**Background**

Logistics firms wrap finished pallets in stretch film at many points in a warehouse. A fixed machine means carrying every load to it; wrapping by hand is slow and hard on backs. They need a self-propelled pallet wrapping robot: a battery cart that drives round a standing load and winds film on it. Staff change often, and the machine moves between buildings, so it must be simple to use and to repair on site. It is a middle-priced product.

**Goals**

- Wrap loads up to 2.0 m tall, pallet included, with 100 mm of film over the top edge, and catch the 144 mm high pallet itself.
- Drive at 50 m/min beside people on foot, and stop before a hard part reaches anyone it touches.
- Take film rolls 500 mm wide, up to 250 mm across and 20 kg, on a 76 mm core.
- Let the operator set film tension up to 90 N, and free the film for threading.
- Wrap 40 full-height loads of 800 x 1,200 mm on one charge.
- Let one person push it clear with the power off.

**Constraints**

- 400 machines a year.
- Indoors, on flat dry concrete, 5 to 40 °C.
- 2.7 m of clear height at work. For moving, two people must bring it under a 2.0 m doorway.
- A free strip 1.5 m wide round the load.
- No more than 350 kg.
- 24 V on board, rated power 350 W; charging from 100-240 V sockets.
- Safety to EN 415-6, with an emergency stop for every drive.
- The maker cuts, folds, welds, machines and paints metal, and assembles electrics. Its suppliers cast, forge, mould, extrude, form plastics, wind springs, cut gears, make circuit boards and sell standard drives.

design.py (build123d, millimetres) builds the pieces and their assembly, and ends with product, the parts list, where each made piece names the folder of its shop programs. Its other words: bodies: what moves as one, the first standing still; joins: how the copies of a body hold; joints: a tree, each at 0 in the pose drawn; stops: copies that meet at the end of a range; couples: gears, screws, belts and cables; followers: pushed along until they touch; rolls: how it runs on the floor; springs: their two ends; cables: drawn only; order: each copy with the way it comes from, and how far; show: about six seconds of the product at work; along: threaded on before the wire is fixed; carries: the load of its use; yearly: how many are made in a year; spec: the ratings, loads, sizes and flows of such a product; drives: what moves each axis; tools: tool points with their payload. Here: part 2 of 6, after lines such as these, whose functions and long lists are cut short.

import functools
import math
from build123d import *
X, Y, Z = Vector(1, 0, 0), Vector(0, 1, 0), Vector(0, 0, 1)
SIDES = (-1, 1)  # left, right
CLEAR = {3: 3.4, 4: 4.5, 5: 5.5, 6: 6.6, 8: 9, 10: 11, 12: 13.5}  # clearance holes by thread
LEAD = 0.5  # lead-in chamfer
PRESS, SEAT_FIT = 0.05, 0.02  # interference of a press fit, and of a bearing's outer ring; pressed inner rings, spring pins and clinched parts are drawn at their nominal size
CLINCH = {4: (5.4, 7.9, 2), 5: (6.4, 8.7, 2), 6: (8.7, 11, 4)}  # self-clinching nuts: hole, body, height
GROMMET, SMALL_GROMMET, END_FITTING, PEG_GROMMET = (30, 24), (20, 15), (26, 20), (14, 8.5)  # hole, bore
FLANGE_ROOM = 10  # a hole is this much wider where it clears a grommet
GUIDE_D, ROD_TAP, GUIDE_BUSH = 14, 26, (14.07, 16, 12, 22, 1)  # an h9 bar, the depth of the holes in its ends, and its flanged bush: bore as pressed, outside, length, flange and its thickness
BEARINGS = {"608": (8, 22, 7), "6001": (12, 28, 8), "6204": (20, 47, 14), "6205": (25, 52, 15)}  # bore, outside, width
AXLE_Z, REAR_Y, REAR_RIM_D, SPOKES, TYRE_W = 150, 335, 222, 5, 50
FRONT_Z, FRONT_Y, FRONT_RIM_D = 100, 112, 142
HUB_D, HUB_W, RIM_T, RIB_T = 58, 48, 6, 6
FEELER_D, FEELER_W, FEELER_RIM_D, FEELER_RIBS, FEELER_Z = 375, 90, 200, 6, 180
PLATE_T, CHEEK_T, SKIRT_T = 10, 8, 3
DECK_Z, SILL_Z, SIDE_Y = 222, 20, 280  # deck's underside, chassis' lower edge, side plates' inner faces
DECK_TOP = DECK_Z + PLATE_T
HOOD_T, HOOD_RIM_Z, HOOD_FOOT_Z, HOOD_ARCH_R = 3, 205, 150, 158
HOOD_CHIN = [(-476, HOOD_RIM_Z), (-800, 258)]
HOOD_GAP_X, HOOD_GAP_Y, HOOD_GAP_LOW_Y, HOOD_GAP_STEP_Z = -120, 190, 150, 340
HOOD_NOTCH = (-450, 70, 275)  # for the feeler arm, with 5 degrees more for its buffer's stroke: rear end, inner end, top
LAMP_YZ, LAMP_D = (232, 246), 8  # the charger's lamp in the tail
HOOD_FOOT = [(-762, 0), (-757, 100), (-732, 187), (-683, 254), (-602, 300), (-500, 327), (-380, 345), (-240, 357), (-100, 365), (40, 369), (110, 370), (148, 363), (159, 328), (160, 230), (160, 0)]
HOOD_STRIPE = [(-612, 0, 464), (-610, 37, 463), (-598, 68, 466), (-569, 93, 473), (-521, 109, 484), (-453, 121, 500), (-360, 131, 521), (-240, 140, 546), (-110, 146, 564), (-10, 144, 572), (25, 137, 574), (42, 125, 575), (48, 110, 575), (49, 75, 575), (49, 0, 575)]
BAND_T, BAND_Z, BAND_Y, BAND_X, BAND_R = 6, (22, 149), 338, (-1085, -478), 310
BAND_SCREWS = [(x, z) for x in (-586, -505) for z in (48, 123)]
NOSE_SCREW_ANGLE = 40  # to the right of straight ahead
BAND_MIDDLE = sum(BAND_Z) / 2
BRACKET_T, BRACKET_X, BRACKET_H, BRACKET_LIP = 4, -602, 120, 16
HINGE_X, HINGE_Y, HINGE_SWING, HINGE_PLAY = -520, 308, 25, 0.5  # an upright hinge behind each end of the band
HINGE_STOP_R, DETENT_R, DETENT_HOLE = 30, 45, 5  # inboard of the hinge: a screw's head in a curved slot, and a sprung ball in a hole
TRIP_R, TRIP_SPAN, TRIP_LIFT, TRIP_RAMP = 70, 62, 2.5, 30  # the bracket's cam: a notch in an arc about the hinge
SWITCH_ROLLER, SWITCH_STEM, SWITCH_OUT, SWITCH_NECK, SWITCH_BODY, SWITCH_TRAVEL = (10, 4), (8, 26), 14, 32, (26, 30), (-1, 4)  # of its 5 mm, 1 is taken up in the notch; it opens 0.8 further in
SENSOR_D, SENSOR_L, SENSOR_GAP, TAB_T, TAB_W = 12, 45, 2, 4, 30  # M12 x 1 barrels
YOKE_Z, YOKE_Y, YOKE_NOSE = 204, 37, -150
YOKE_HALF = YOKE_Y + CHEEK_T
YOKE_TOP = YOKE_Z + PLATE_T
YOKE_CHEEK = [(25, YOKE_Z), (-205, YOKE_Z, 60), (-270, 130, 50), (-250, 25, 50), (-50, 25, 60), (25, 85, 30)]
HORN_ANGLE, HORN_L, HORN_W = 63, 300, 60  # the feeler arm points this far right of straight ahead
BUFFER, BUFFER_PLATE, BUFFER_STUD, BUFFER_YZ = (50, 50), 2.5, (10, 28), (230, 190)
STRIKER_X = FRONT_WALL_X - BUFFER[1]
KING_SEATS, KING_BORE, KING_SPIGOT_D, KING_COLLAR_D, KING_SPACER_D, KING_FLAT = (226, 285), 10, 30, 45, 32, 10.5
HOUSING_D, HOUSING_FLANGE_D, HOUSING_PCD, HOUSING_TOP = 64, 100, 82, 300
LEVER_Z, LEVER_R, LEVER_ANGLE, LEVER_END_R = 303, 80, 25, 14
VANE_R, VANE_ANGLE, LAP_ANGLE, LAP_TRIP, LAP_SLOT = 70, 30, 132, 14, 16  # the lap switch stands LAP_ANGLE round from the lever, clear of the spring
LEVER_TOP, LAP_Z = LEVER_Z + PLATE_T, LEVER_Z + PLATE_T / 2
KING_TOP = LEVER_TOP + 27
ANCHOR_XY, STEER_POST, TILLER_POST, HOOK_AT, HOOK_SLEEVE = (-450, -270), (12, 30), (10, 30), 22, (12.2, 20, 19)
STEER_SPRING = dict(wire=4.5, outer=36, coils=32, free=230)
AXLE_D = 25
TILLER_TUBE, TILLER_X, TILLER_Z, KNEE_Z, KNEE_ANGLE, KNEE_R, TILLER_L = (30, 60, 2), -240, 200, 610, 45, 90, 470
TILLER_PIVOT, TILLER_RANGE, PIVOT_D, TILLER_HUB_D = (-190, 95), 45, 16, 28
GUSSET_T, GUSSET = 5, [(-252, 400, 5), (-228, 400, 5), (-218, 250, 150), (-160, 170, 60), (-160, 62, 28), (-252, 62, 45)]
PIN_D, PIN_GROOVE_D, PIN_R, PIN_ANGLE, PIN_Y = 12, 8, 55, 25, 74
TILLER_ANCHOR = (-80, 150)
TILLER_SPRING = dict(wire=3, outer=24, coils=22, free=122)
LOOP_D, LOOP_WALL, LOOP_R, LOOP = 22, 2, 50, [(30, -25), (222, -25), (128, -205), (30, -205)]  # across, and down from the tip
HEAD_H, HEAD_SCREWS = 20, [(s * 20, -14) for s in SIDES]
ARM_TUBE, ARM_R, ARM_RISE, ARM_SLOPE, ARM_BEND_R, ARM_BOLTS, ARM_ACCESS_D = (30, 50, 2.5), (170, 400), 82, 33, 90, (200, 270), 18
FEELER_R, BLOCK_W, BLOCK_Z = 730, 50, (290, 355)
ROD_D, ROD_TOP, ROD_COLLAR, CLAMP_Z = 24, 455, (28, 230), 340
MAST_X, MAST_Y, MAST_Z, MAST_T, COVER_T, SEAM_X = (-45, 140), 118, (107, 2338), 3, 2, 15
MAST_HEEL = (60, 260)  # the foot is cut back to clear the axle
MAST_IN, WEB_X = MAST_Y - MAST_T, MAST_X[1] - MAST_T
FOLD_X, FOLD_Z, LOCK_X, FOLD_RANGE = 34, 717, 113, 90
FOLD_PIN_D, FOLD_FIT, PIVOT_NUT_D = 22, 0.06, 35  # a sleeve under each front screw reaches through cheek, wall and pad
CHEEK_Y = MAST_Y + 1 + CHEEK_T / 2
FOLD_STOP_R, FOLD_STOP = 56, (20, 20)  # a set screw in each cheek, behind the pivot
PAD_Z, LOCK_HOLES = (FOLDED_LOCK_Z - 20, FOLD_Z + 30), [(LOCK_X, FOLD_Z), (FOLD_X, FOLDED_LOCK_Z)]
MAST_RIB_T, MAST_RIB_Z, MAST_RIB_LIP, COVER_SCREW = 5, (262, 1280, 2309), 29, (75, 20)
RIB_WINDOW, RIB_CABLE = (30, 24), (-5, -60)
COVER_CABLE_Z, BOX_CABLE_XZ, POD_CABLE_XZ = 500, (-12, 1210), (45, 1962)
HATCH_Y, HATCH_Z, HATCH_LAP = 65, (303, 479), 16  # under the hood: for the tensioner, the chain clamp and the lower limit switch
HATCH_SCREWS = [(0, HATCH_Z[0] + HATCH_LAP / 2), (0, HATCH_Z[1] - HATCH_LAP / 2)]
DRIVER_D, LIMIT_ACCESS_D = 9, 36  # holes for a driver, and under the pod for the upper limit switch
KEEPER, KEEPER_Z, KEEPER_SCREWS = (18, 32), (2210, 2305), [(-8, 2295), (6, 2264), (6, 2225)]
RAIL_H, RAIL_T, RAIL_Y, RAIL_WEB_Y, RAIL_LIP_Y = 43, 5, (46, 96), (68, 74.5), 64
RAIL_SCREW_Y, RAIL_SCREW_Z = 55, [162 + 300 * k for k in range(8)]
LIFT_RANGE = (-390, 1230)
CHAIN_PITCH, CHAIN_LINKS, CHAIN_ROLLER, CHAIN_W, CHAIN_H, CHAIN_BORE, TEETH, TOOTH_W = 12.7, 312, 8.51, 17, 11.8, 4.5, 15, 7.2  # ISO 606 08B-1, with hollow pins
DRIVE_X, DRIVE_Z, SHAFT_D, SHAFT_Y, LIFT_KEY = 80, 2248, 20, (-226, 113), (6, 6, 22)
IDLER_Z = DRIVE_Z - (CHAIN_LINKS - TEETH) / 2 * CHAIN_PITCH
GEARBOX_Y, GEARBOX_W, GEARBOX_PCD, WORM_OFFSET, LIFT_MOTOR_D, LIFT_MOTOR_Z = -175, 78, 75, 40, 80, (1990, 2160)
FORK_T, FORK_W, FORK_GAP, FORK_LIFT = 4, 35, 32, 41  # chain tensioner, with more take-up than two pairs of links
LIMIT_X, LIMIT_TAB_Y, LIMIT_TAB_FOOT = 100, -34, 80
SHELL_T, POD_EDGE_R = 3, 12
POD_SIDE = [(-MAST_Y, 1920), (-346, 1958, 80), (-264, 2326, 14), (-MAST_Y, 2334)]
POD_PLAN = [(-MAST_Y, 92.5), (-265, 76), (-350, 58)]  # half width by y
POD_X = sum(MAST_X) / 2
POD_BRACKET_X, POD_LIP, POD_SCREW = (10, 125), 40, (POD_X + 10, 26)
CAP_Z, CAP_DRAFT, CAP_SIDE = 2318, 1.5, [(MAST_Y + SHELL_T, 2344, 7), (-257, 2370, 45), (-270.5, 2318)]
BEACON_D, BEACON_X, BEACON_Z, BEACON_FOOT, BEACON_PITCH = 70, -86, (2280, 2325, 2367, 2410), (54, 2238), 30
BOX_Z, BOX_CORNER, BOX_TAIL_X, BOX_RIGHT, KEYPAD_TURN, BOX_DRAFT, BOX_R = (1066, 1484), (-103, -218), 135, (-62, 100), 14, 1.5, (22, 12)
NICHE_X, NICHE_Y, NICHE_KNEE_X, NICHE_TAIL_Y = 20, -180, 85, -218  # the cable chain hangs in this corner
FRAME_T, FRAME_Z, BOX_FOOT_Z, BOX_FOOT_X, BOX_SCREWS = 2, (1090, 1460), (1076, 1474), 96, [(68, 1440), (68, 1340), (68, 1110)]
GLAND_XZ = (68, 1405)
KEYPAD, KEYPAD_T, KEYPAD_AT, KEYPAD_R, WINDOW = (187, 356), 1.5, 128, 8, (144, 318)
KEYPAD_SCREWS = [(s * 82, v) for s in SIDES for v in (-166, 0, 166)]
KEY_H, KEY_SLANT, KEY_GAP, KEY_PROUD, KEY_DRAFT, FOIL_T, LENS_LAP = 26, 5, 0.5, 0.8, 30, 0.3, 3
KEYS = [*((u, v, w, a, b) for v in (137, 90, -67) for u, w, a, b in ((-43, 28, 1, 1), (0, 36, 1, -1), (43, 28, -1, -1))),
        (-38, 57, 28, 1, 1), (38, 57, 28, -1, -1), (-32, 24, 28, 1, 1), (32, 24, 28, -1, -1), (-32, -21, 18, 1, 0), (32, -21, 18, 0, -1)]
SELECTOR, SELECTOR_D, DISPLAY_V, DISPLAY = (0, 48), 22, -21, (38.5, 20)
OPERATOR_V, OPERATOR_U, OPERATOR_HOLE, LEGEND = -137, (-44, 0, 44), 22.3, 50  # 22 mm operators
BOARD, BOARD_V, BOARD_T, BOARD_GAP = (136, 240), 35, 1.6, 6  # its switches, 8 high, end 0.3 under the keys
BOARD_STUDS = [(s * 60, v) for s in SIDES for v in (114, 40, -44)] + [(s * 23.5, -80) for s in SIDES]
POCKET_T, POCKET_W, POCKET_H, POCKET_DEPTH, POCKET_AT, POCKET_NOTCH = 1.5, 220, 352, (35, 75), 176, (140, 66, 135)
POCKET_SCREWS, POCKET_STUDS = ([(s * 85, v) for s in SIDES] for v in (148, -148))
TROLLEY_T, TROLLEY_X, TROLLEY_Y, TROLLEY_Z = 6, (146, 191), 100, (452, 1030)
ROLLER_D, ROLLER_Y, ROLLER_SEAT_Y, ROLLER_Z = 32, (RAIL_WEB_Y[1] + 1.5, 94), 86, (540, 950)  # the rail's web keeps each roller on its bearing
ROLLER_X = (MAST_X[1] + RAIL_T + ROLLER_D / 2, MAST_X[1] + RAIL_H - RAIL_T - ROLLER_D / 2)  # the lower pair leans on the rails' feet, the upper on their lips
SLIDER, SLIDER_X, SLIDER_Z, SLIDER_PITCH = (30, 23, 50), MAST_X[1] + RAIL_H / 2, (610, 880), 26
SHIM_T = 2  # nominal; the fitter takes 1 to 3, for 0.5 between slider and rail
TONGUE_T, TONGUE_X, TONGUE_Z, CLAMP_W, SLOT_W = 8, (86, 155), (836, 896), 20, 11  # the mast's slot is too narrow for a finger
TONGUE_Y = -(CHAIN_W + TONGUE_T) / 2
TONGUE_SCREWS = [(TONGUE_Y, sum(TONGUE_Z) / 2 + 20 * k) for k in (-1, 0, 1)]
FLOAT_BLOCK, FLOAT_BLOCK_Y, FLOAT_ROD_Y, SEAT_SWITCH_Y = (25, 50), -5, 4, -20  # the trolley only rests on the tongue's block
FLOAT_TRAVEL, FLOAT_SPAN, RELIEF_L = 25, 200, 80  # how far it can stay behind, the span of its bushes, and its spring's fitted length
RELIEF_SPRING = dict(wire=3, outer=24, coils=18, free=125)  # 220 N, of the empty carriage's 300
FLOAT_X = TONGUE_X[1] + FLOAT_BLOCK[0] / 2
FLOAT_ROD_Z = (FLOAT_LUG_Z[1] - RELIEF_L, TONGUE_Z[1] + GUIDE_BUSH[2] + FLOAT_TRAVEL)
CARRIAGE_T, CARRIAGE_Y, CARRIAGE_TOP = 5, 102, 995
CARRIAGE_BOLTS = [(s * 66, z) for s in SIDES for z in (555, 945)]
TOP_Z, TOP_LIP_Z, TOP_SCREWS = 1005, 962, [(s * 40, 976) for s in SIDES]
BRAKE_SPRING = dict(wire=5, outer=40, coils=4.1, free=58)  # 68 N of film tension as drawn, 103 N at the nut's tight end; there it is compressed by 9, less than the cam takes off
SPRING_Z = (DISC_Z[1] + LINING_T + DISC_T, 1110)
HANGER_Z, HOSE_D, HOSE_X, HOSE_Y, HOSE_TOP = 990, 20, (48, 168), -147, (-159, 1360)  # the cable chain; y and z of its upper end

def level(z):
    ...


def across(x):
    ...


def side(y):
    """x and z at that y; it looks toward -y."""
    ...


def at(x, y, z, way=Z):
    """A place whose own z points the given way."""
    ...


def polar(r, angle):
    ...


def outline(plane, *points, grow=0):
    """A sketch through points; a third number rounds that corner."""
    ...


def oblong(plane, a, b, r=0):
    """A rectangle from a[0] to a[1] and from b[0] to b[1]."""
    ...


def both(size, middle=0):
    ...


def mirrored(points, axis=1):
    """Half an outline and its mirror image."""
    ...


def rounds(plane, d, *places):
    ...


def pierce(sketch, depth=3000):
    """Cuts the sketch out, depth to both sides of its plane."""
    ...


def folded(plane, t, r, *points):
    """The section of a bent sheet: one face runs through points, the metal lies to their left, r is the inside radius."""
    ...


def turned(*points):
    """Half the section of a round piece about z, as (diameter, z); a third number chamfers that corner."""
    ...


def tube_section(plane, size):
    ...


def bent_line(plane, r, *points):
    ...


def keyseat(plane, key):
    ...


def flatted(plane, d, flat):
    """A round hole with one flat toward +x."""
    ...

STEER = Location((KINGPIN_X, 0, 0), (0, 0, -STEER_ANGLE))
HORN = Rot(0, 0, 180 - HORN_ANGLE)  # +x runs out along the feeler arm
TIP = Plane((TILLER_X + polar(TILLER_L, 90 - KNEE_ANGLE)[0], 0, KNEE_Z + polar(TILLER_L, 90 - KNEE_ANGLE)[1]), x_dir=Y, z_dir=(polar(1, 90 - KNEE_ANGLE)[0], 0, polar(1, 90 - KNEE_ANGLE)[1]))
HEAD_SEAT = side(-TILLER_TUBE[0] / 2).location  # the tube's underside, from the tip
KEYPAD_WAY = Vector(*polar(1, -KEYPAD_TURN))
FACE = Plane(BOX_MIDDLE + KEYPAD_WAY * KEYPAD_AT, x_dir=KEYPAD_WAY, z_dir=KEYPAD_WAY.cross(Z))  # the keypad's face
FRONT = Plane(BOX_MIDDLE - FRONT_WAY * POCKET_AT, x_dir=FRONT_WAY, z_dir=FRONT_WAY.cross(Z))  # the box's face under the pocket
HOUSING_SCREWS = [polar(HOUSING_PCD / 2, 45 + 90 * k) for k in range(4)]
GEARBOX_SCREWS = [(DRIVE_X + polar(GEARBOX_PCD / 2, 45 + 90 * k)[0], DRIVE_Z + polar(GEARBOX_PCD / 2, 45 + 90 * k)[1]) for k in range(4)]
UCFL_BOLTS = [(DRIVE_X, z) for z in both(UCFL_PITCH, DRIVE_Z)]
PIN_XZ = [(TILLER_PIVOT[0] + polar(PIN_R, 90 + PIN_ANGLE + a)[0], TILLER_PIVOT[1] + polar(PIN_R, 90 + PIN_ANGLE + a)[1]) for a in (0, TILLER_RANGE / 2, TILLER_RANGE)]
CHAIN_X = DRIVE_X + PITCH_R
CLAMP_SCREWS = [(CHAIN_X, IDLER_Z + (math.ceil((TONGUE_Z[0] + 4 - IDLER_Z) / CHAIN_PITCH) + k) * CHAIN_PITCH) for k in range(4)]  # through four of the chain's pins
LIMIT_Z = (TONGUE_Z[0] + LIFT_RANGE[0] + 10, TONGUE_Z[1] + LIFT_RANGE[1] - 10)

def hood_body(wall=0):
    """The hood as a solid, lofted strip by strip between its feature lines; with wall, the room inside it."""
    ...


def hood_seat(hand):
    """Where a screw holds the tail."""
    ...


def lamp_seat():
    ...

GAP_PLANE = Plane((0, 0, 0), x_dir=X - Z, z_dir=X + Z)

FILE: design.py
GAP_FRONT, GAP_STEP = (GAP_PLANE.to_local_coords(Vector(*p)).X for p in ((HOOD_GAP_X, 0, HOOD_STRIPE[8][2]), (HOOD_FOOT[-1][0], 0, HOOD_GAP_STEP_Z)))
HOOD_GAP = mirrored([(0, HOOD_GAP_LOW_Y), (GAP_STEP, HOOD_GAP_LOW_Y, 6), (GAP_STEP, HOOD_GAP_Y, 12), (GAP_FRONT, HOOD_GAP_Y, 12)])


def make_hood():
    with BuildPart() as hood:
        add(hood_body())
        add(hood_body(HOOD_T), mode=Mode.SUBTRACT)
        pierce(outline(side(0), (HOOD_CHIN[1][0], 0), (200, 0), (200, HOOD_RIM_Z), *HOOD_CHIN))
        pierce(rounds(side(0), 2 * HOOD_ARCH_R, (0, AXLE_Z)))
        extrude(outline(GAP_PLANE.offset(200), *HOOD_GAP), 400, mode=Mode.SUBTRACT)
        extrude(oblong(level(0), (HOOD_CHIN[1][0], HOOD_NOTCH[0]), (HOOD_NOTCH[1], 400)), HOOD_NOTCH[2], mode=Mode.SUBTRACT)
        for s in SIDES:
            pierce(rounds(hood_seat(s), 7, (0, 0)), 10)
        pierce(rounds(lamp_seat(), LAMP_D + 0.2, (0, 0)), 10)
    return hood.part


# ---------------------------------------------------------------- bumper
NOSE_SEAT = Location((BAND_X[0] + BAND_R, BAND_Y - BAND_R, BAND_MIDDLE), (0, 0, -NOSE_SCREW_ANGLE)) * at(-BAND_R, 0, 0, -X)


def make_bumper_band():
    """A hoop on two hinges. A push of 15 to 50 N anywhere on it, from any side, turns one of them off its switch, within 16 mm at the nose; then it gives over the 208 mm to the yoke, with 150 to 250 N at most.
    From 50 m/min the machine needs 174 of these: 16 to trip, 42 in the 50 ms until the brake bites, and 116 at the 3 m/s2 that the tyres grip."""
    with BuildPart() as band:
        extrude(folded(level(BAND_Z[0]), BAND_T, BAND_R - BAND_T, *mirrored([(BAND_X[1], BAND_Y), (BAND_X[0], BAND_Y)])), BAND_Z[1] - BAND_Z[0])
        pierce(rounds(side(0), 7, *BAND_SCREWS))
        pierce(rounds(Plane(NOSE_SEAT), 7, (0, 0)), 2 * BAND_T)
    return band.part


def make_bumper_bracket():
    """A channel, built about the right hinge. Both flanges end in the cam, so that it serves on either side."""
    with BuildPart() as bracket:
        front, rear, web, half = BRACKET_X - HINGE_X, BAND_X[1] - HINGE_X, BAND_Y - BAND_T - HINGE_Y, BRACKET_H / 2
        extrude(folded(across(front), BRACKET_T, BRACKET_T, *mirrored([(-2 * TRIP_R, -half), (web, -half)])), rear - front)
        with BuildSketch(level(0)):
            with BuildLine():
                cam = CenterArc((0, 0), TRIP_R, -90 - TRIP_SPAN / 2, TRIP_SPAN)
                Polyline(cam @ 1, polar(DETENT_R, TRIP_SPAN / 2 - 90), (rear, web - BRACKET_LIP), (rear, 2 * web), (front, 2 * web), (front, web - BRACKET_LIP), cam @ 0)
            make_face()
        extrude(amount=BRACKET_H, both=True, mode=Mode.INTERSECT)
        roller, (run, rise) = SWITCH_ROLLER[0] / 2, polar(2 * SWITCH_ROLLER[0], TRIP_RAMP)
        root = TRIP_LIFT - TRIP_R - roller + roller / math.cos(math.radians(TRIP_RAMP))
        pierce(outline(level(0), (0, root, 2), (-run, root - rise), (run, root - rise)))
        pierce(rounds(level(0), 8.2, (0, 0)))
        pierce(rounds(level(0), DETENT_HOLE, (0, -DETENT_R)))
        with BuildSketch(level(0)):  # the ends of this slot stop the hinge
            SlotArc(Edge.make_three_point_arc(*[polar(HINGE_STOP_R, k * (HINGE_SWING - 0.4) - 90) for k in (-1, 0, 1)]), CAP_HEADS[6][0] + 0.5)
        extrude(amount=BRACKET_H, both=True, mode=Mode.SUBTRACT)
        pierce(rounds(side(web), CLEAR[6], *[(x - HINGE_X, z - BAND_MIDDLE) for x, z in BAND_SCREWS]), 10)
    return bracket.part


def make_tapped_rod(low, high):
    with BuildPart() as rod:
        revolve(turned((0, low + ROD_TAP), (8, low + ROD_TAP), (8, low), (GUIDE_D, low, LEAD), (GUIDE_D, high, LEAD), (8, high), (8, high - ROD_TAP), (0, high - ROD_TAP)), Axis.Z)
    return rod.part


def make_hinge_pin():
    """Screwed between the bracket's flanges, it turns in the lugs' bushes."""
    return make_tapped_rod(*both(BRACKET_H - 2 * BRACKET_T))


def make_coil(spring, length):
    with BuildPart() as coil:
        inner = spring["outer"] - 2 * spring["wire"]
        revolve(turned((inner, 0), (spring["outer"], 0), (spring["outer"], length), (inner, length)), Axis.Z)
    return coil.part


def make_hooked_coil(spring, ends):
    """A tension spring: its coils as a plain tube, and a loop at each end, drawn to the wire's middle."""
    length, mean = (ends[1] - ends[0]).length, spring["outer"] - spring["wire"]
    with BuildPart() as coil:
        revolve(turned(*[(mean + s * spring["wire"], z) for s, z in ((-1, 0.8 * mean), (1, 0.8 * mean), (1, length - 0.8 * mean), (-1, length - 0.8 * mean))]), Axis.Z)
        with Locations(*[at(0, 0, z, Y) for z in (mean / 2, length - mean / 2)]):
            Torus(mean / 2, spring["wire"] / 2)
        extrude(rounds(level(0), 2 * mean, (0, 0)), length, mode=Mode.INTERSECT)
    return coil.part


def make_relief_spring():
    return make_coil(RELIEF_SPRING, RELIEF_L)


def make_steering_spring():
    return make_hooked_coil(STEER_SPRING, STEER_HOOKS)


def make_tiller_spring():
    return make_hooked_coil(TILLER_SPRING, TILLER_HOOKS[0])


def make_brake_spring():
    return make_coil(BRAKE_SPRING, SPRING_Z[1] - SPRING_Z[0])


# ---------------------------------------------------------------- steering
def make_kingpin_housing():
    with BuildPart() as housing:
        seat, width = BEARINGS["6205"][1] - SEAT_FIT, BEARINGS["6205"][2]
        low, high, flange = KING_SEATS[0] + width, KING_SEATS[1], DECK_TOP + PLATE_T
        revolve(turned((seat, DECK_Z, 1), (HOUSING_D, DECK_Z, 1), (HOUSING_D, DECK_TOP), (HOUSING_FLANGE_D, DECK_TOP, LEAD), (HOUSING_FLANGE_D, flange, 1), (HOUSING_D, flange),
                       (HOUSING_D, HOUSING_TOP, 1), (seat, HOUSING_TOP, 1), (seat, high), (seat - 6, high), (seat - 6, low), (seat, low)), Axis.Z)
        pierce(rounds(level(0), CLEAR[8], *HOUSING_SCREWS))
    return housing.part


def make_kingpin():
    """Hollow, for the tiller's lead."""
    with BuildPart() as pin:
        seat, foot, top = BEARINGS["6205"][0], YOKE_Z - 8, KING_TOP
        revolve(turned((KING_BORE, foot, LEAD), (KING_SPIGOT_D, foot, 1), (KING_SPIGOT_D, YOKE_TOP), (KING_COLLAR_D, YOKE_TOP), (KING_COLLAR_D, YOKE_TOP + 6, 1), (KING_SPACER_D, YOKE_TOP + 6),
                       (KING_SPACER_D, KING_SEATS[0]), (seat, KING_SEATS[0]), (seat, LEVER_TOP - 1, LEAD), (17.6, LEVER_TOP - 1), (17.6, LEVER_TOP + 2), (20, LEVER_TOP + 2), (20, top, 1.2), (KING_BORE, top, LEAD)), Axis.Z)
        extrude(oblong(level(LEVER_Z - 1), (KING_FLAT, seat), both(seat)), top - LEVER_Z, mode=Mode.SUBTRACT)
    return pin.part


def make_spacer(bearing, d, length):
    """Bears on inner rings."""
    with BuildPart() as spacer:
        bore = BEARINGS[bearing][0] + 0.2
        revolve(turned((bore, 0, LEAD), (d, 0), (d, length), (bore, length, LEAD)), Axis.Z)
    return spacer.part


def make_kingpin_sleeve():
    return make_spacer("6205", KING_SPACER_D, KING_SEATS[1] - KING_SEATS[0] - BEARINGS["6205"][2])


def make_kingpin_ring():
    return make_spacer("6205", KING_SPACER_D, LEVER_Z - HOUSING_TOP)


def make_wheel_spacer():
    return make_spacer("6204", AXLE_D + 1, HUB_W - 2 * BEARINGS["6204"][2])


def make_spring_lever():
    """Its vane covers the lap switch within LAP_TRIP of the right stop. Round a pallet the steering comes back to 7 to 10 degrees at each corner, and to 21 to 28 between them."""
    with BuildPart() as lever:
        with BuildSketch(level(LEVER_Z)):
            Circle(KING_COLLAR_D / 2)
            SlotCenterPoint((LEVER_R / 2, 0), (LEVER_R, 0), 2 * LEVER_END_R)
            with BuildLine():
                rim = CenterArc((0, 0), VANE_R, LAP_ANGLE - LAP_TRIP, VANE_ANGLE)
                Polyline(rim @ 1, (0, 0), rim @ 0)
            make_face()
        extrude(amount=PLATE_T)
        pierce(flatted(level(0), BEARINGS["6205"][0] + 0.2, KING_FLAT + 0.1))
        pierce(rounds(level(0), 10, (LEVER_R, 0)))
    return lever.part


def make_hook_sleeve():
    """Keeps the steering spring's hook up on its post."""
    return make_ring(*HOOK_SLEEVE)


def make_yoke_plate():
    with BuildPart() as plate:
        with BuildSketch(level(YOKE_Z)):
            Circle(YOKE_HALF)
            with Locations((YOKE_NOSE / 2, 0)):
                Rectangle(-YOKE_NOSE, 2 * YOKE_HALF)
            with Locations(HORN * Pos(HORN_L / 2, 0)):
                RectangleRounded(HORN_L, HORN_W, 12)
        extrude(amount=PLATE_T)
        (near, far), root = both(BUFFER[0] + 10, BUFFER_YZ[0]), STRIKER_X - BUFFER[0]
        extrude(outline(Plane(STEER.inverse()).offset(YOKE_Z), (root - 10, near - 60), (STRIKER_X, near, 5), (STRIKER_X, far, 5), (root, far + 20)), PLATE_T)  # an ear for the striker
        pierce(rounds(level(0), KING_SPIGOT_D + 0.3, (0, 0)))
        pierce(rounds(level(0), 10, *[polar(r, 180 - HORN_ANGLE) for r in ARM_BOLTS]))
    return plate.part


def make_striker():
    """Hangs under the yoke plate's ear and meets the buffer."""
    with BuildPart() as striker:
        (near, far), low = both(BUFFER[0], BUFFER_YZ[0]), BUFFER_YZ[1] - BUFFER[0] / 2
        extrude(outline(across(STRIKER_X), (near, YOKE_Z), (near, low, 10), (far, low, 10), (far, YOKE_Z)), -PLATE_T)
    return striker.part


def make_yoke_cheek():
    with BuildPart() as cheek:
        extrude(outline(side(0), *YOKE_CHEEK), CHEEK_T / 2, both=True)
        pierce(rounds(side(0), AXLE_D + 0.3, (0, FRONT_Z)))
        pierce(rounds(side(0), PIVOT_D, TILLER_PIVOT))
        pierce(rounds(side(0), 8, TILLER_ANCHOR))
        with BuildSketch(side(0)):  # the ends of this slot stop the tiller
            SlotArc(Edge.make_three_point_arc(*PIN_XZ), PIN_D + 0.2)
        extrude(amount=CHEEK_T, both=True, mode=Mode.SUBTRACT)
    return cheek.part


def make_front_axle():
    with BuildPart() as axle:
        seat, (inner, outer) = BEARINGS["6204"][0], both(HUB_W, FRONT_Y)
        revolve(turned(*mirrored([(0, outer - 30), (12, outer - 30), (12, outer), (seat, outer, LEAD), (seat, inner), (AXLE_D, inner, LEAD)])), Axis.Z)
    return axle.part


TILLER_LINE = [(TILLER_X, TILLER_Z), (TILLER_X, KNEE_Z), (TIP.origin.X, TIP.origin.Z)]


def make_tiller_tube():
    with BuildPart() as tube:
        sweep(tube_section(Plane((TILLER_X, 0, TILLER_Z)), TILLER_TUBE), bent_line(side(0), KNEE_R, *TILLER_LINE))
        pierce(rounds(Plane(TIP.location * HEAD_SEAT), CLEAR[4], *HEAD_SCREWS), 5)
    return tube.part


def make_tiller_gusset():
    with BuildPart() as gusset:
        extrude(outline(side(0), *GUSSET), GUSSET_T / 2, both=True)
        pierce(rounds(side(0), TILLER_HUB_D + 0.3, TILLER_PIVOT))
        pierce(rounds(side(0), PIN_D, PIN_XZ[0]))
    return gusset.part


def make_tiller_hub():
    with BuildPart() as hub:
        revolve(turned(*mirrored([(PIVOT_D, YOKE_Y - 0.6, LEAD), (TILLER_HUB_D, YOKE_Y - 0.6, LEAD)])), Axis.Z)
    return hub.part


def make_tiller_pin():
    """Pressed through the gussets; its grooves take the springs' hooks."""
    with BuildPart() as pin:
        seat, hook, end = TILLER_TUBE[1] / 2 + GUSSET_T, YOKE_HALF + HOOK_AT, PIN_D - 0.2
        revolve(turned(*mirrored([(0, PIN_Y), (end, PIN_Y, LEAD), (end, hook + 2), (PIN_GROOVE_D, hook + 2), (PIN_GROOVE_D, hook - 2), (end, hook - 2), (end, seat + 1.5), (PIN_D + PRESS, seat)])), Axis.Z)
    return pin.part


def make_handle_loop():
    with BuildPart() as loop:
        path = bent_line(side(0), LOOP_R, *LOOP)
        with BuildSketch(Plane((LOOP[0][0], 0, LOOP[0][1]), z_dir=X)):
            Circle(LOOP_D / 2)
            Circle(LOOP_D / 2 - LOOP_WALL, mode=Mode.SUBTRACT)
        sweep(path=path)
    return loop.part


ARM_Z = YOKE_TOP + ARM_TUBE[0] / 2
ARM_LINE = [(ARM_R[0], ARM_Z), (ARM_R[1], ARM_Z), (ARM_R[1] + ARM_RISE / math.tan(math.radians(ARM_SLOPE)), ARM_Z + ARM_RISE), (FEELER_R - BLOCK_W / 2, ARM_Z + ARM_RISE)]


def make_feeler_arm():
    with BuildPart() as arm:
        sweep(tube_section(Plane((ARM_R[0], 0, ARM_Z), x_dir=Z, z_dir=X), ARM_TUBE), bent_line(side(0), ARM_BEND_R, *ARM_LINE))
        pierce(rounds(level(0), CLEAR[10], *[(r, 0) for r in ARM_BOLTS]))
        extrude(rounds(level(ARM_Z), ARM_ACCESS_D, *[(r, 0) for r in ARM_BOLTS]), ARM_TUBE[0], mode=Mode.SUBTRACT)  # the screws clamp the lower wall only
    return arm.part


def make_feeler_block():
    with BuildPart() as block:
        extrude(oblong(level(BLOCK_Z[0]), both(BLOCK_W), both(BLOCK_W)), BLOCK_Z[1] - BLOCK_Z[0])
        pierce(rounds(level(0), ROD_D + 0.5, (0, 0)))
        extrude(rounds(across(0), 10, (0, CLAMP_Z)), BLOCK_W, mode=Mode.SUBTRACT)
    return block.part

def make_feeler_rod():
    with BuildPart() as rod:
        seat, (low, high) = BEARINGS["6204"][0], both(HUB_W, FEELER_Z)
        revolve(turned((0, low + 30), (12, low + 30), (12, low), (seat, low, LEAD), (seat, high), (ROD_COLLAR[0], high, LEAD), (*ROD_COLLAR, LEAD), (ROD_D, ROD_COLLAR[1]),
                       (ROD_D, ROD_TOP, 1), (10, ROD_TOP), (10, ROD_TOP - 32), (0, ROD_TOP - 32)), Axis.Z)
    return rod.part


# ---------------------------------------------------------------- mast
def fold_slot():
    """A cheek's stop screw runs in it, and its lower end carries the folded mast."""
    with BuildSketch(side(0)) as slot:
        end = math.degrees(0.5 / FOLD_STOP_R) - FOLD_RANGE
        SlotArc(Edge.make_three_point_arc(*[Vector(FOLD_X, FOLD_Z) + Vector(*polar(FOLD_STOP_R, a)) for a in (1, end / 2, end)]), FOLD_STOP[0] + 1)
    return slot.sketch


def make_mast_channel():
    with BuildPart() as channel:
        extrude(folded(level(MAST_Z[0]), MAST_T, MAST_T, *mirrored([(SEAM_X, -MAST_Y), (MAST_X[1], -MAST_Y)])), MAST_Z[1] - MAST_Z[0])
        pierce(oblong(side(0), (0, MAST_HEEL[0]), (0, MAST_HEEL[1]), 5))
        pierce(oblong(across(WEB_X), both(SLOT_W, TONGUE_Y), (TONGUE_Z[0] + LIFT_RANGE[0], TONGUE_Z[1] + LIFT_RANGE[1]), 1), 10)  # its ends stop the trolley
        pierce(rounds(across(WEB_X), CLEAR[6], *[(s * RAIL_SCREW_Y, z) for s in SIDES for z in RAIL_SCREW_Z]), 10)
        pierce(rounds(across(WEB_X), CLEAR[6], *KEEPER_SCREWS), 10)
        pierce(rounds(side(0), FOLD_PIN_D, (FOLD_X, FOLD_Z)))
        pierce(rounds(side(0), 10.5, *LOCK_HOLES))
        pierce(fold_slot())
        left, right = side(-MAST_Y), side(MAST_Y)
        pierce(oblong(left, (-20, DRIVE_X + 14), both(SHAFT_D + 8, DRIVE_Z), 12), 10)  # the lift shaft goes in from the front
        pierce(rounds(left, LIMIT_ACCESS_D, (LIMIT_X, LIMIT_Z[1])), 10)
        pierce(rounds(left, SMALL_GROMMET[0], POD_CABLE_XZ), 10)
        pierce(rounds(left, 28, GLAND_XZ), 10)  # clears the gland's nut
        pierce(rounds(left, CLEAR[6], *GEARBOX_SCREWS), 10)
        pierce(rounds(left, CLINCH[6][0], *BOX_SCREWS), 10)
        pierce(rounds(right, CLEAR[10], *UCFL_BOLTS), 10)
        pierce(rounds(right, DRIVER_D, *GEARBOX_SCREWS, *CLAMP_SCREWS), 10)
    return channel.part


def make_mast_cover():
    with BuildPart() as cover:
        extrude(folded(level(MAST_HEEL[1]), COVER_T, 2 * COVER_T, *mirrored([(SEAM_X - 1, MAST_Y), (MAST_X[0], MAST_Y)])), MAST_Z[1] - MAST_HEEL[1])
        pierce(rounds(across(0), CLEAR[5], *[(s * COVER_SCREW[0], z + COVER_SCREW[1]) for s in SIDES for z in MAST_RIB_Z]))
        pierce(rounds(across(0), GROMMET[0], (RIB_CABLE[1], COVER_CABLE_Z)))
        pierce(rounds(across(0), CLEAR[4], *[(y, BEACON_FOOT[1] + 20) for y in both(BEACON_PITCH)]))
        pierce(rounds(across(0), 10, (0, BEACON_FOOT[1] + 20)))
        pierce(rounds(side(-MAST_Y), GROMMET[0], BOX_CABLE_XZ), 10)
        pierce(oblong(across(0), both(2 * (HATCH_Y - HATCH_LAP)), (HATCH_Z[0] + HATCH_LAP, HATCH_Z[1] - HATCH_LAP), 8))
        pierce(rounds(across(0), CLINCH[5][0], *HATCH_SCREWS))
    return cover.part


def make_mast_hatch():
    with BuildPart() as hatch:
        extrude(oblong(across(MAST_X[0]), both(2 * HATCH_Y), HATCH_Z, 10), -COVER_T)
        pierce(rounds(across(0), CLEAR[5], *HATCH_SCREWS))
    return hatch.part


def make_chain_keeper():
    """Stands close behind the chain, so that it can't jump the drive sprocket's teeth."""
    with BuildPart() as keeper:
        extrude(oblong(across(WEB_X), both(KEEPER[1]), KEEPER_Z), -KEEPER[0])
        pierce(rounds(across(0), 6, *KEEPER_SCREWS))
    return keeper.part


def make_mast_rib(bottom):
    """The bottom rib carries the chain tensioner, the others let chain and tongue pass."""
    with BuildPart() as rib:
        front, half = MAST_X[0] + COVER_T, MAST_IN - 8
        extrude(folded(side(0), MAST_RIB_T, MAST_RIB_T, (front, MAST_RIB_LIP), (front, 0), (SEAM_X, 0)), half, both=True)
        extrude(outline(level(0), *mirrored([(SEAM_X, MAST_IN), (WEB_X - 8, MAST_IN), (WEB_X, MAST_IN - 8)])), MAST_RIB_T)
        pierce(rounds(across(front), 5, *[(s * COVER_SCREW[0], COVER_SCREW[1]) for s in SIDES]), 10)
        if bottom:
            pierce(rounds(level(0), 8, (DRIVE_X, 0)))
        else:
            pierce(oblong(level(0), (RIB_WINDOW[0], 2 * WEB_X), both(2 * RIB_WINDOW[1]), 8))
            pierce(rounds(level(0), GROMMET[0], RIB_CABLE))
    return rib.part


def make_pivot_pad():
    with BuildPart() as pad:
        extrude(oblong(side(0), (SEAM_X + 1, WEB_X - 8), PAD_Z, 5), PLATE_T / 2, both=True)
        pierce(rounds(side(0), FOLD_PIN_D, (FOLD_X, FOLD_Z)))
        pierce(rounds(side(0), 10, *LOCK_HOLES))
        pierce(fold_slot())
    return pad.part


def make_pivot_nut():
    """Closes the pad's bore from inside, and is the seat of the pivot's sleeve."""
    with BuildPart() as nut:
        extrude(rounds(level(0), PIVOT_NUT_D, (0, 0)), -PLATE_T)
        pierce(rounds(level(0), 10, (0, 0)))
    return nut.part


FOLD_PIN_L = CHEEK_Y + CHEEK_T / 2 + 0.5 - (MAST_IN - PLATE_T)


def make_fold_pivot():
    """Carries the mast in shear, 4.6 kN when folded; its screw only draws it onto the nut."""
    with BuildPart() as pivot:
        d = FOLD_PIN_D - FOLD_FIT
        revolve(turned((CLEAR[10], 0), (d, 0, LEAD), (d, FOLD_PIN_L, LEAD), (CLEAR[10], FOLD_PIN_L)), Axis.Z)
    return pivot.part


RAIL_SECTION = [(0, RAIL_Y[0], 1), (0, RAIL_Y[1], 1), (RAIL_T, RAIL_Y[1], 1), (RAIL_T, RAIL_WEB_Y[1], 0.5), (RAIL_H - RAIL_T, RAIL_WEB_Y[1], 0.5), (RAIL_H - RAIL_T, RAIL_Y[1], 1), (RAIL_H, RAIL_Y[1], 1),
                (RAIL_H, RAIL_LIP_Y, 1), (RAIL_H - RAIL_T, RAIL_LIP_Y, 1), (RAIL_H - RAIL_T, RAIL_WEB_Y[0], 2), (RAIL_T, RAIL_WEB_Y[0], 2), (RAIL_T, RAIL_Y[0], 1)]
RAIL_MIDDLE = sum(RAIL_SCREW_Z) / len(RAIL_SCREW_Z)


def make_rail():
    """Alike end for end, so that it serves on both sides."""
    with BuildPart() as rail:
        extrude(outline(level(0), *RAIL_SECTION), RAIL_MIDDLE - MAST_Z[0], both=True)
        pierce(rounds(across(0), CLEAR[6], *[(RAIL_SCREW_Y, z - RAIL_MIDDLE) for z in RAIL_SCREW_Z]), 10)
    return rail.part


LIFT_KEY_Y, KEYSEAT_DEPTH = (10, GEARBOX_Y), 3.5


def make_lift_shaft():
    with BuildPart() as shaft:
        revolve(turned((0, SHAFT_Y[0]), (SHAFT_D, SHAFT_Y[0], 1), (SHAFT_D, SHAFT_Y[1], 1), (0, SHAFT_Y[1])), Axis.Z)
        for z in LIFT_KEY_Y:
            extrude(keyseat(Plane((SHAFT_D / 2 - KEYSEAT_DEPTH, 0, z), x_dir=Y, z_dir=X), LIFT_KEY), SHAFT_D, mode=Mode.SUBTRACT)
    return shaft.part


FORK_Z0 = MAST_RIB_Z[0] + MAST_RIB_T + FORK_LIFT


def make_tensioner_fork():
    """Its bolt draws it down to the bottom rib."""
    with BuildPart() as fork:
        y, top = FORK_GAP / 2 + FORK_T, IDLER_Z + 18
        extrude(folded(across(0), FORK_T, FORK_T, (-y, top), (-y, FORK_Z0), (y, FORK_Z0), (y, top)), FORK_W / 2, both=True)
        pierce(rounds(side(0), 12.2, (0, IDLER_Z)))
        pierce(rounds(level(0), CLEAR[8], (0, 0)))
    return fork.part


def pod_plan(z, grow):
    """Pod and mast from above."""
    with BuildSketch(level(z)) as plan:
        with BuildLine():
            for s in SIDES:
                ThreePointArc(*[(POD_X + s * half, y) for y, half in POD_PLAN])
                Line((POD_X + s * POD_PLAN[0][1], -MAST_Y), (POD_X + s * POD_PLAN[0][1], 2 * MAST_Y))
            Line(*[(POD_X + s * POD_PLAN[-1][1], POD_PLAN[-1][0]) for s in SIDES])
            Line(*[(POD_X + s * POD_PLAN[0][1], 2 * MAST_Y) for s in SIDES])
        make_face()
        if grow:
            offset(amount=grow, kind=Kind.INTERSECTION)
    return plan.sketch


@functools.cache
def pod_body(wall=0):
    """The pod as a solid that runs on into the mast; with wall, the room inside it."""
    low, high = (Vector(*a[:2]) + (Vector(*a[:2]) - Vector(*b[:2])) * 0.2 for a, b in ((POD_SIDE[0], POD_SIDE[1]), (POD_SIDE[3], POD_SIDE[2])))
    with BuildPart() as pod:
        extrude(outline(across(POD_X), (low.X, low.Y), *POD_SIDE[1:3], (high.X, high.Y), (0, high.Y), (0, low.Y), grow=-wall), MAST_Y, both=True)
        extrude(pod_plan(POD_SIDE[0][1], -wall), 600, both=True, mode=Mode.INTERSECT)
        fillet([e for e in pod.edges() if e.bounding_box().size.X < 40 and e.bounding_box().size.Y + e.bounding_box().size.Z > 1 and e.bounding_box().min.Y < -MAST_Y - 1], POD_EDGE_R - wall)
    return pod.part


def pod_lip(top):
    """The inside of the pod's top or bottom wall where its screw sits, looking outward."""
    a, b = (Vector(0, *p[:2]) for p in ((POD_SIDE[3], POD_SIDE[2]) if top else POD_SIDE[:2]))
    way = (b - a).normalized()
    out = X.cross(way) * (-1 if top else 1)
    return Plane(a + way * POD_SCREW[1] + X * POD_SCREW[0] - out * SHELL_T, x_dir=X, z_dir=out)


def make_pod():
    with BuildPart() as pod:
        add(pod_body())
        add(pod_body(SHELL_T), mode=Mode.SUBTRACT)
        split(bisect_by=side(-MAST_Y - 0.3))
        for top in (0, 1):
            pierce(rounds(pod_lip(top), CLEAR[5], (0, 0)), 10)
    return pod.part


def make_pod_bracket():
    with BuildPart() as bracket:
        ends = []
        for top in (0, 1):
            lip = pod_lip(top)
            way = lip.y_dir * (-1 if lip.y_dir.Y > 0 else 1)
            root = lip.origin + way * ((-MAST_Y - lip.origin.Y) / way.Y)
            ends.append([(p.Y, p.Z) for p in (root + way * POD_LIP, root)])
        extrude(folded(across(POD_BRACKET_X[0]), MAST_T, MAST_T, *ends[0], *ends[1][::-1]), POD_BRACKET_X[1] - POD_BRACKET_X[0])
        pierce(rounds(side(0), SHAFT_D + 10, (DRIVE_X, DRIVE_Z)))
        pierce(rounds(side(0), SMALL_GROMMET[0] + FLANGE_ROOM, POD_CABLE_XZ))
        pierce(rounds(side(0), LIMIT_ACCESS_D, (LIMIT_X, LIMIT_Z[1])))
        pierce(rounds(side(0), CLEAR[6], *GEARBOX_SCREWS))
        for top in (0, 1):
            pierce(rounds(pod_lip(top), CLINCH[5][0], (0, 0)), 10)
    return bracket.part


@functools.cache
def cap_body(wall=0):
    with BuildPart() as cap:
        low, lean = CAP_Z - 30, math.tan(math.radians(CAP_DRAFT))
        (y, z, r), (tip, _) = CAP_SIDE[0], CAP_SIDE[2]
        extrude(outline(across(POD_X), (y + (z - low) * lean, low), (y, z, r), CAP_SIDE[1], (tip - 6, low), grow=-wall), MAST_Y, both=True)
        extrude(pod_plan(low - 10, SHELL_T - wall + (MAST_Z[1] - low + 10) * lean), 150, dir=Z, taper=CAP_DRAFT, mode=Mode.INTERSECT)
        fillet([e for e in cap.edges() if e.bounding_box().size.X < 40 and e.bounding_box().max.Z > CAP_Z and abs(e.center().Y + MAST_Y) > 3], SHELL_T + 2 - wall)
    return cap.part


def make_mast_cap():
    with BuildPart() as cap:
        add(cap_body())
        add(cap_body(SHELL_T), mode=Mode.SUBTRACT)
        split(bisect_by=level(CAP_Z))
        pierce(rounds(across(MAST_X[0]), CLEAR[5], *[(s * COVER_SCREW[0], MAST_RIB_Z[2] + COVER_SCREW[1]) for s in SIDES]), 10)
    return cap.part


# ---------------------------------------------------------------- control box
@functools.cache
def box_body(wall=0):
    """The control box as a solid that runs on behind its rim; with wall, the room inside it."""
    with BuildPart() as box:
        far, rise = BOX_TAIL_X + 30, math.tan(math.radians(BOX_DRAFT))
        tail = Vector(*BOX_CORNER) + KEYPAD_WAY * ((far - BOX_CORNER[0]) / KEYPAD_WAY.X)
        extrude(outline(level(0), (*BOX_CORNER, BOX_R[0]), (tail.X, tail.Y), (far, BOX_RIGHT[1] + 10), (*BOX_RIGHT, BOX_R[1] + 1), grow=-wall), 2 * BOX_Z[1])
        ends = [(x, z + s * rise * (x - BOX_TAIL_X)) for x, s, z in ((-far, -1, BOX_Z[0]), (2 * far, -1, BOX_Z[0]), (2 * far, 1, BOX_Z[1]), (-far, 1, BOX_Z[1]))]
        extrude(outline(side(0), *ends, grow=-wall), 500, both=True, mode=Mode.INTERSECT)
        fillet([e for e in box.edges() if e.bounding_box().size.Z < 50 and e.center().X < far - 10], BOX_R[1] - wall)
    return box.part


BOX_BACK_END = FACE.from_local_coords((KEYPAD[0] / 2 + 8, 0, -SHELL_T - FRAME_T))
NICHE_SLOPE = (NICHE_TAIL_Y - NICHE_Y) / (BOX_BACK_END.X - NICHE_KNEE_X)
# Top and bottom are trimmed round the mast and the niche: x, y and the corner's radius
BOX_TRIM = [(MAST_X[0] - 1, BOX_RIGHT[1] + 10), (MAST_X[0] - 1, -MAST_Y - 1, 6), (NICHE_X + FRAME_T, -MAST_Y - 1), (NICHE_X + FRAME_T, NICHE_Y + FRAME_T, 6), (NICHE_KNEE_X, NICHE_Y + FRAME_T),
            (BOX_TAIL_X + 10, NICHE_Y + FRAME_T + NICHE_SLOPE * (BOX_TAIL_X + 10 - NICHE_KNEE_X))]


def make_control_box():
    with BuildPart() as box:
        add(box_body())
        add(box_body(SHELL_T), mode=Mode.SUBTRACT)
        split(bisect_by=across(BOX_TAIL_X), keep=Keep.BOTTOM)
        pierce(outline(level(0), *BOX_TRIM, (BOX_TRIM[-1][0], BOX_TRIM[0][1])))
        pierce(oblong(FACE, both(KEYPAD[0] + 1), both(KEYPAD[1] + 1), KEYPAD_R), KEYPAD_T)
        pierce(oblong(FACE, both(WINDOW[0]), both(WINDOW[1]), KEYPAD_R), 10)
        pierce(rounds(FACE, CLEAR[4], *KEYPAD_SCREWS), 10)
        pierce(rounds(FRONT, CLEAR[4], *POCKET_SCREWS, *POCKET_STUDS), 10)
    return box.part


def make_box_foot():
    with BuildPart() as foot:
        extrude(folded(level(BOX_FOOT_Z[0]), FRAME_T, FRAME_T, (BOX_FOOT_X, -MAST_Y), (NICHE_X, -MAST_Y), (NICHE_X, NICHE_Y)), BOX_FOOT_Z[1] - BOX_FOOT_Z[0])
        pierce(rounds(side(0), CLEAR[6], *BOX_SCREWS))
        pierce(rounds(side(0), 16.2, GLAND_XZ))
    return foot.part


def make_chain_anchor():
    """Holds the cable chain's upper end."""
    with BuildPart() as anchor:
        (y, z), x, edge = HOSE_TOP, NICHE_X + FRAME_T, HOSE_D + 1
        extrude(outline(level(z), (x, NICHE_Y), (HOSE_X[0] + edge, NICHE_Y), (HOSE_X[0] + edge, y + edge, 12), (x, y + edge)), CARRIAGE_T)
        pierce(rounds(level(0), END_FITTING[0], (HOSE_X[0], y)))
    return anchor.part


def make_box_back():
    with BuildPart() as back:
        x, y = BOX_BACK_END.X, BOX_BACK_END.Y + FRAME_T * math.tan(math.radians(KEYPAD_TURN))
        extrude(folded(level(BOX_FOOT_Z[0]), FRAME_T, FRAME_T, (x, y), (x, NICHE_TAIL_Y), (NICHE_KNEE_X, NICHE_Y), (NICHE_X - 8, NICHE_Y)), BOX_FOOT_Z[1] - BOX_FOOT_Z[0])
        pierce(rounds(side(0), DRIVER_D, *BOX_SCREWS))
    return back.part


def make_box_frame():
    with BuildPart() as frame:
        extrude(oblong(level(0), (-KEYPAD[0] / 2 - 2, KEYPAD[0] / 2 + 12), both(FRAME_Z[1] - FRAME_Z[0]), 3), -FRAME_T)
        pierce(oblong(level(0), both(WINDOW[0]), both(WINDOW[1]), KEYPAD_R))
        pierce(oblong(level(0), both(DRIVER_D + 5, (BOX_SCREWS[0][0] - FACE.origin.X) / KEYPAD_WAY.X), both(WINDOW[1] + 28), 4))  # for a driver to the box's screws
        pierce(rounds(level(0), CLINCH[4][0], *KEYPAD_SCREWS))
    return frame.part


def key_shapes(z, grow):
    with BuildSketch(level(z)) as keys:
        for u, v, width, left, right in KEYS:
            (u0, u1), (v0, v1), lean = both(width + 2 * grow, u), both(KEY_H + 2 * grow, v), KEY_SLANT / 2
            Polygon((u0 + left * lean, v0), (u1 + right * lean, v0), (u1 - right * lean, v1), (u0 - left * lean, v1), align=None)
        fillet(keys.vertices(), 3 + grow)
        with Locations(SELECTOR):
            Circle(SELECTOR_D / 2 + grow)
    return keys.sketch


def make_keypad_plate():
    with BuildPart() as plate:
        extrude(oblong(level(0), both(KEYPAD[0]), both(KEYPAD[1]), KEYPAD_R), -KEYPAD_T)
        pierce(key_shapes(0, KEY_GAP))
        pierce(oblong(level(0), both(DISPLAY[0]), both(DISPLAY[1], DISPLAY_V), 1))
        pierce(rounds(level(0), OPERATOR_HOLE, *[(u, OPERATOR_V) for u in OPERATOR_U]))
        pierce(rounds(level(0), CLEAR[4], *KEYPAD_SCREWS))
        pierce(rounds(level(0), 3, *BOARD_STUDS))
    return plate.part


def key_hollows():
    """The room under the foil's keys."""
    return extrude(key_shapes(0, -FOIL_T * math.tan(math.radians(45 - KEY_DRAFT / 2))), KEY_PROUD, taper=KEY_DRAFT, mode=Mode.PRIVATE)


def make_keypad_foil():
    """Seals the panel. Its embossed keys press the board's switches, and the lamps shine through unprinted dots."""
    with BuildPart() as foil:
        extrude(oblong(level(0), both(KEYPAD[0]), both(KEYPAD[1]), KEYPAD_R), FOIL_T)
        extrude(key_shapes(FOIL_T, 0), KEY_PROUD, taper=KEY_DRAFT)
        add(key_hollows(), mode=Mode.SUBTRACT)
        pierce(oblong(level(0), both(DISPLAY[0] - 2 * LENS_LAP), both(DISPLAY[1] - 2 * LENS_LAP, DISPLAY_V), 1))
        pierce(rounds(level(0), OPERATOR_HOLE, *[(u, OPERATOR_V) for u in OPERATOR_U]))
        pierce(rounds(level(0), CLEAR[4], *KEYPAD_SCREWS))
    return foil.part


def make_display_lens():
    """Lies in the plate's window, stuck to the foil's back."""
    with BuildPart() as lens:
        extrude(oblong(level(0), both(DISPLAY[0] - 0.6), both(DISPLAY[1] - 0.6, DISPLAY_V), 1), -KEYPAD_T)
    return lens.part


def make_control_board():
    with BuildPart() as board:
        extrude(oblong(level(0), both(BOARD[0]), both(BOARD[1], BOARD_V)), BOARD_T)
        pierce(rounds(level(0), 3.2, *BOARD_STUDS))
    return board.part


def make_pocket_back():
    with BuildPart() as back:
        extrude(oblong(level(0), both(POCKET_W + 4), both(POCKET_H + 4), 3), POCKET_T)
        pierce(rounds(level(0), 4, *POCKET_STUDS))
        pierce(rounds(level(0), CLEAR[4], *POCKET_SCREWS))
    return back.part


POCKET_LEAN = math.degrees(math.atan2(POCKET_DEPTH[1] - POCKET_DEPTH[0], POCKET_H))


def make_pocket():
    """Built square to its own front, which is z = 0 and rises along y from its lower edge."""
    with BuildPart() as pocket:
        height, (top, bottom, deep), lip = POCKET_H - 6, POCKET_NOTCH, POCKET_W / 2 - 3 * POCKET_T - 2
        extrude(folded(side(0), POCKET_T, 3 * POCKET_T, *mirrored([(POCKET_W / 2, -2 * POCKET_DEPTH[1]), (POCKET_W / 2, 0)], 0)), -height)
        extrude(folded(across(0), POCKET_T, POCKET_T, (0, 0), (-2 * POCKET_T, 0), (-2 * POCKET_T, -POCKET_DEPTH[0] + 2 * POCKET_T)), lip, both=True)
        split(bisect_by=Plane((0, 0, -POCKET_DEPTH[0]), z_dir=(0, *polar(1, 90 - POCKET_LEAN))))
        pierce(outline(level(0), *mirrored([(top / 2 + 25, height + 1), (top / 2 + 25, height), (top / 2, height, 18), (bottom / 2, height - deep, 20)], 0)), 10)
    return pocket.part


# ---------------------------------------------------------------- trolley and film carriage
def make_trolley():
    with BuildPart() as trolley:
        y = TROLLEY_Y + TROLLEY_T
        extrude(folded(level(TROLLEY_Z[0]), TROLLEY_T, 8, *mirrored([(TROLLEY_X[0], -y), (TROLLEY_X[1], -y)])), TROLLEY_Z[1] - TROLLEY_Z[0])
        pierce(rounds(across(0), 6, *CARRIAGE_BOLTS))
        pierce(rounds(across(0), CLEAR[5], *TOP_SCREWS))
        pierce(rounds(across(0), 12, *TONGUE_SCREWS))  # these screws go in through it
        pierce(rounds(side(0), 8.1, *zip(ROLLER_X, ROLLER_Z)))
        pierce(rounds(side(0), CLEAR[5], *[(SLIDER_X, z) for middle in SLIDER_Z for z in both(SLIDER_PITCH, middle)]))
    return trolley.part


def make_tongue():
    """Reaches through the mast's slot to the chain."""
    with BuildPart() as tongue:
        extrude(oblong(side(-CHAIN_W / 2), TONGUE_X, TONGUE_Z), TONGUE_T)
        pierce(rounds(side(0), 4, *CLAMP_SCREWS))
        pierce(rounds(across(TONGUE_X[1]), 5, *TONGUE_SCREWS), 21)
    return tongue.part


def make_tongue_block():
    """The trolley rests on it, so the chain can lift the carriage but not press it down. On a foot the carriage stays behind, with 100 N empty and 300 N with a full roll,
    and after 3 mm the seat switch turns the lift round."""
    with BuildPart() as block:
        extrude(oblong(level(TONGUE_Z[0]), both(FLOAT_BLOCK[0], FLOAT_X), both(FLOAT_BLOCK[1], FLOAT_BLOCK_Y)), TONGUE_Z[1] - TONGUE_Z[0])
        pierce(rounds(level(0), GUIDE_D, (FLOAT_X, FLOAT_ROD_Y)))
        pierce(rounds(across(0), CLEAR[5], *TONGUE_SCREWS))
        extrude(rounds(side(FLOAT_ROD_Y), 8, (FLOAT_X, sum(TONGUE_Z) / 2)), -FLOAT_BLOCK[1], mode=Mode.SUBTRACT)
    return block.part


def make_tongue_rod():
    """Guides the block in the trolley; its upper washer ends the stroke, its lower one carries the relief spring."""
    return make_tapped_rod(*FLOAT_ROD_Z)


def make_trolley_lug():
    """Holds a bush of the tongue's rod; the upper one also the seat switch."""
    with BuildPart() as lug:
        web, tip, (left, right) = TROLLEY_X[1] - TROLLEY_T, FLOAT_X - GUIDE_D - 1, (SEAT_SWITCH_Y - GUIDE_D, FLOAT_ROD_Y + GUIDE_BUSH[1])
        extrude(outline(level(0), (web, left), (web, right), (tip, right, 10), (tip, left, 10)), PLATE_T)
        pierce(rounds(level(0), GUIDE_BUSH[1], (FLOAT_X, FLOAT_ROD_Y)))
        pierce(rounds(level(0), SENSOR_D, (FLOAT_X, SEAT_SWITCH_Y)))
    return lug.part


def make_chain_clamp():
    with BuildPart() as clamp:
        extrude(oblong(side(CHAIN_W / 2), both(CLAMP_W, CHAIN_X), (CLAMP_SCREWS[0][1] - 8, CLAMP_SCREWS[-1][1] + 8), 3), -CARRIAGE_T)
        pierce(rounds(side(0), CLEAR[4], *CLAMP_SCREWS))
    return clamp.part


def make_chain_hanger():
    with BuildPart() as hanger:
        x0, x1, edge = TROLLEY_X[0] + 2, TROLLEY_X[1] - 14, HOSE_D
        extrude(outline(level(HANGER_Z), (x0, -TROLLEY_Y - TROLLEY_T), (x0, HOSE_Y - edge, 12), (HOSE_X[1] + edge, HOSE_Y - edge, 12), (HOSE_X[1] + edge, HOSE_Y + 14, 8), (x1, -TROLLEY_Y - TROLLEY_T)), CARRIAGE_T)
        pierce(rounds(level(0), END_FITTING[0], (HOSE_X[1], HOSE_Y)))
    return hanger.part


def make_slider():
    with BuildPart() as slider:
        extrude(oblong(side(0), both(SLIDER[0]), both(SLIDER[2])), SLIDER[1])
        pierce(rounds(side(0), 5, *[(0, z) for z in both(SLIDER_PITCH)]), 19)
    return slider.part


def make_slider_shim():
    with BuildPart() as shim:
        extrude(oblong(side(0), both(SLIDER[0]), both(SLIDER[2]), 2), SHIM_T)
        pierce(rounds(side(0), CLEAR[5], *[(0, z) for z in both(SLIDER_PITCH)]))
    return shim.part


STUD_SEAT = both(BEARINGS["608"][2], ROLLER_SEAT_Y)


def make_trolley_roller():
    with BuildPart() as roller:
        seat = BEARINGS["608"][1] - 2 * SEAT_FIT
        revolve(turned((seat - 3, ROLLER_Y[0]), (ROLLER_D, ROLLER_Y[0], 1), (ROLLER_D, ROLLER_Y[1], 1), (seat, ROLLER_Y[1], LEAD), (seat, STUD_SEAT[0]), (seat - 3, STUD_SEAT[0])), Axis.Z)
    return roller.part


def make_roller_stud():
    """The groove takes a DIN 6799 6 clip."""
    with BuildPart() as stud:
        (low, high), end = STUD_SEAT, TROLLEY_Y + TROLLEY_T + 12
        revolve(turned((0, low - 3), (8, low - 3, LEAD), (8, low - 0.75), (6, low - 0.75), (6, low), (8, low), (8, high), (11, high), (11, ROLLER_Y[1] + 1), (15, ROLLER_Y[1] + 1, LEAD), (15, TROLLEY_Y), (8, TROLLEY_Y), (8, end, 0.8), (0, end)), Axis.Z)
    return stud.part
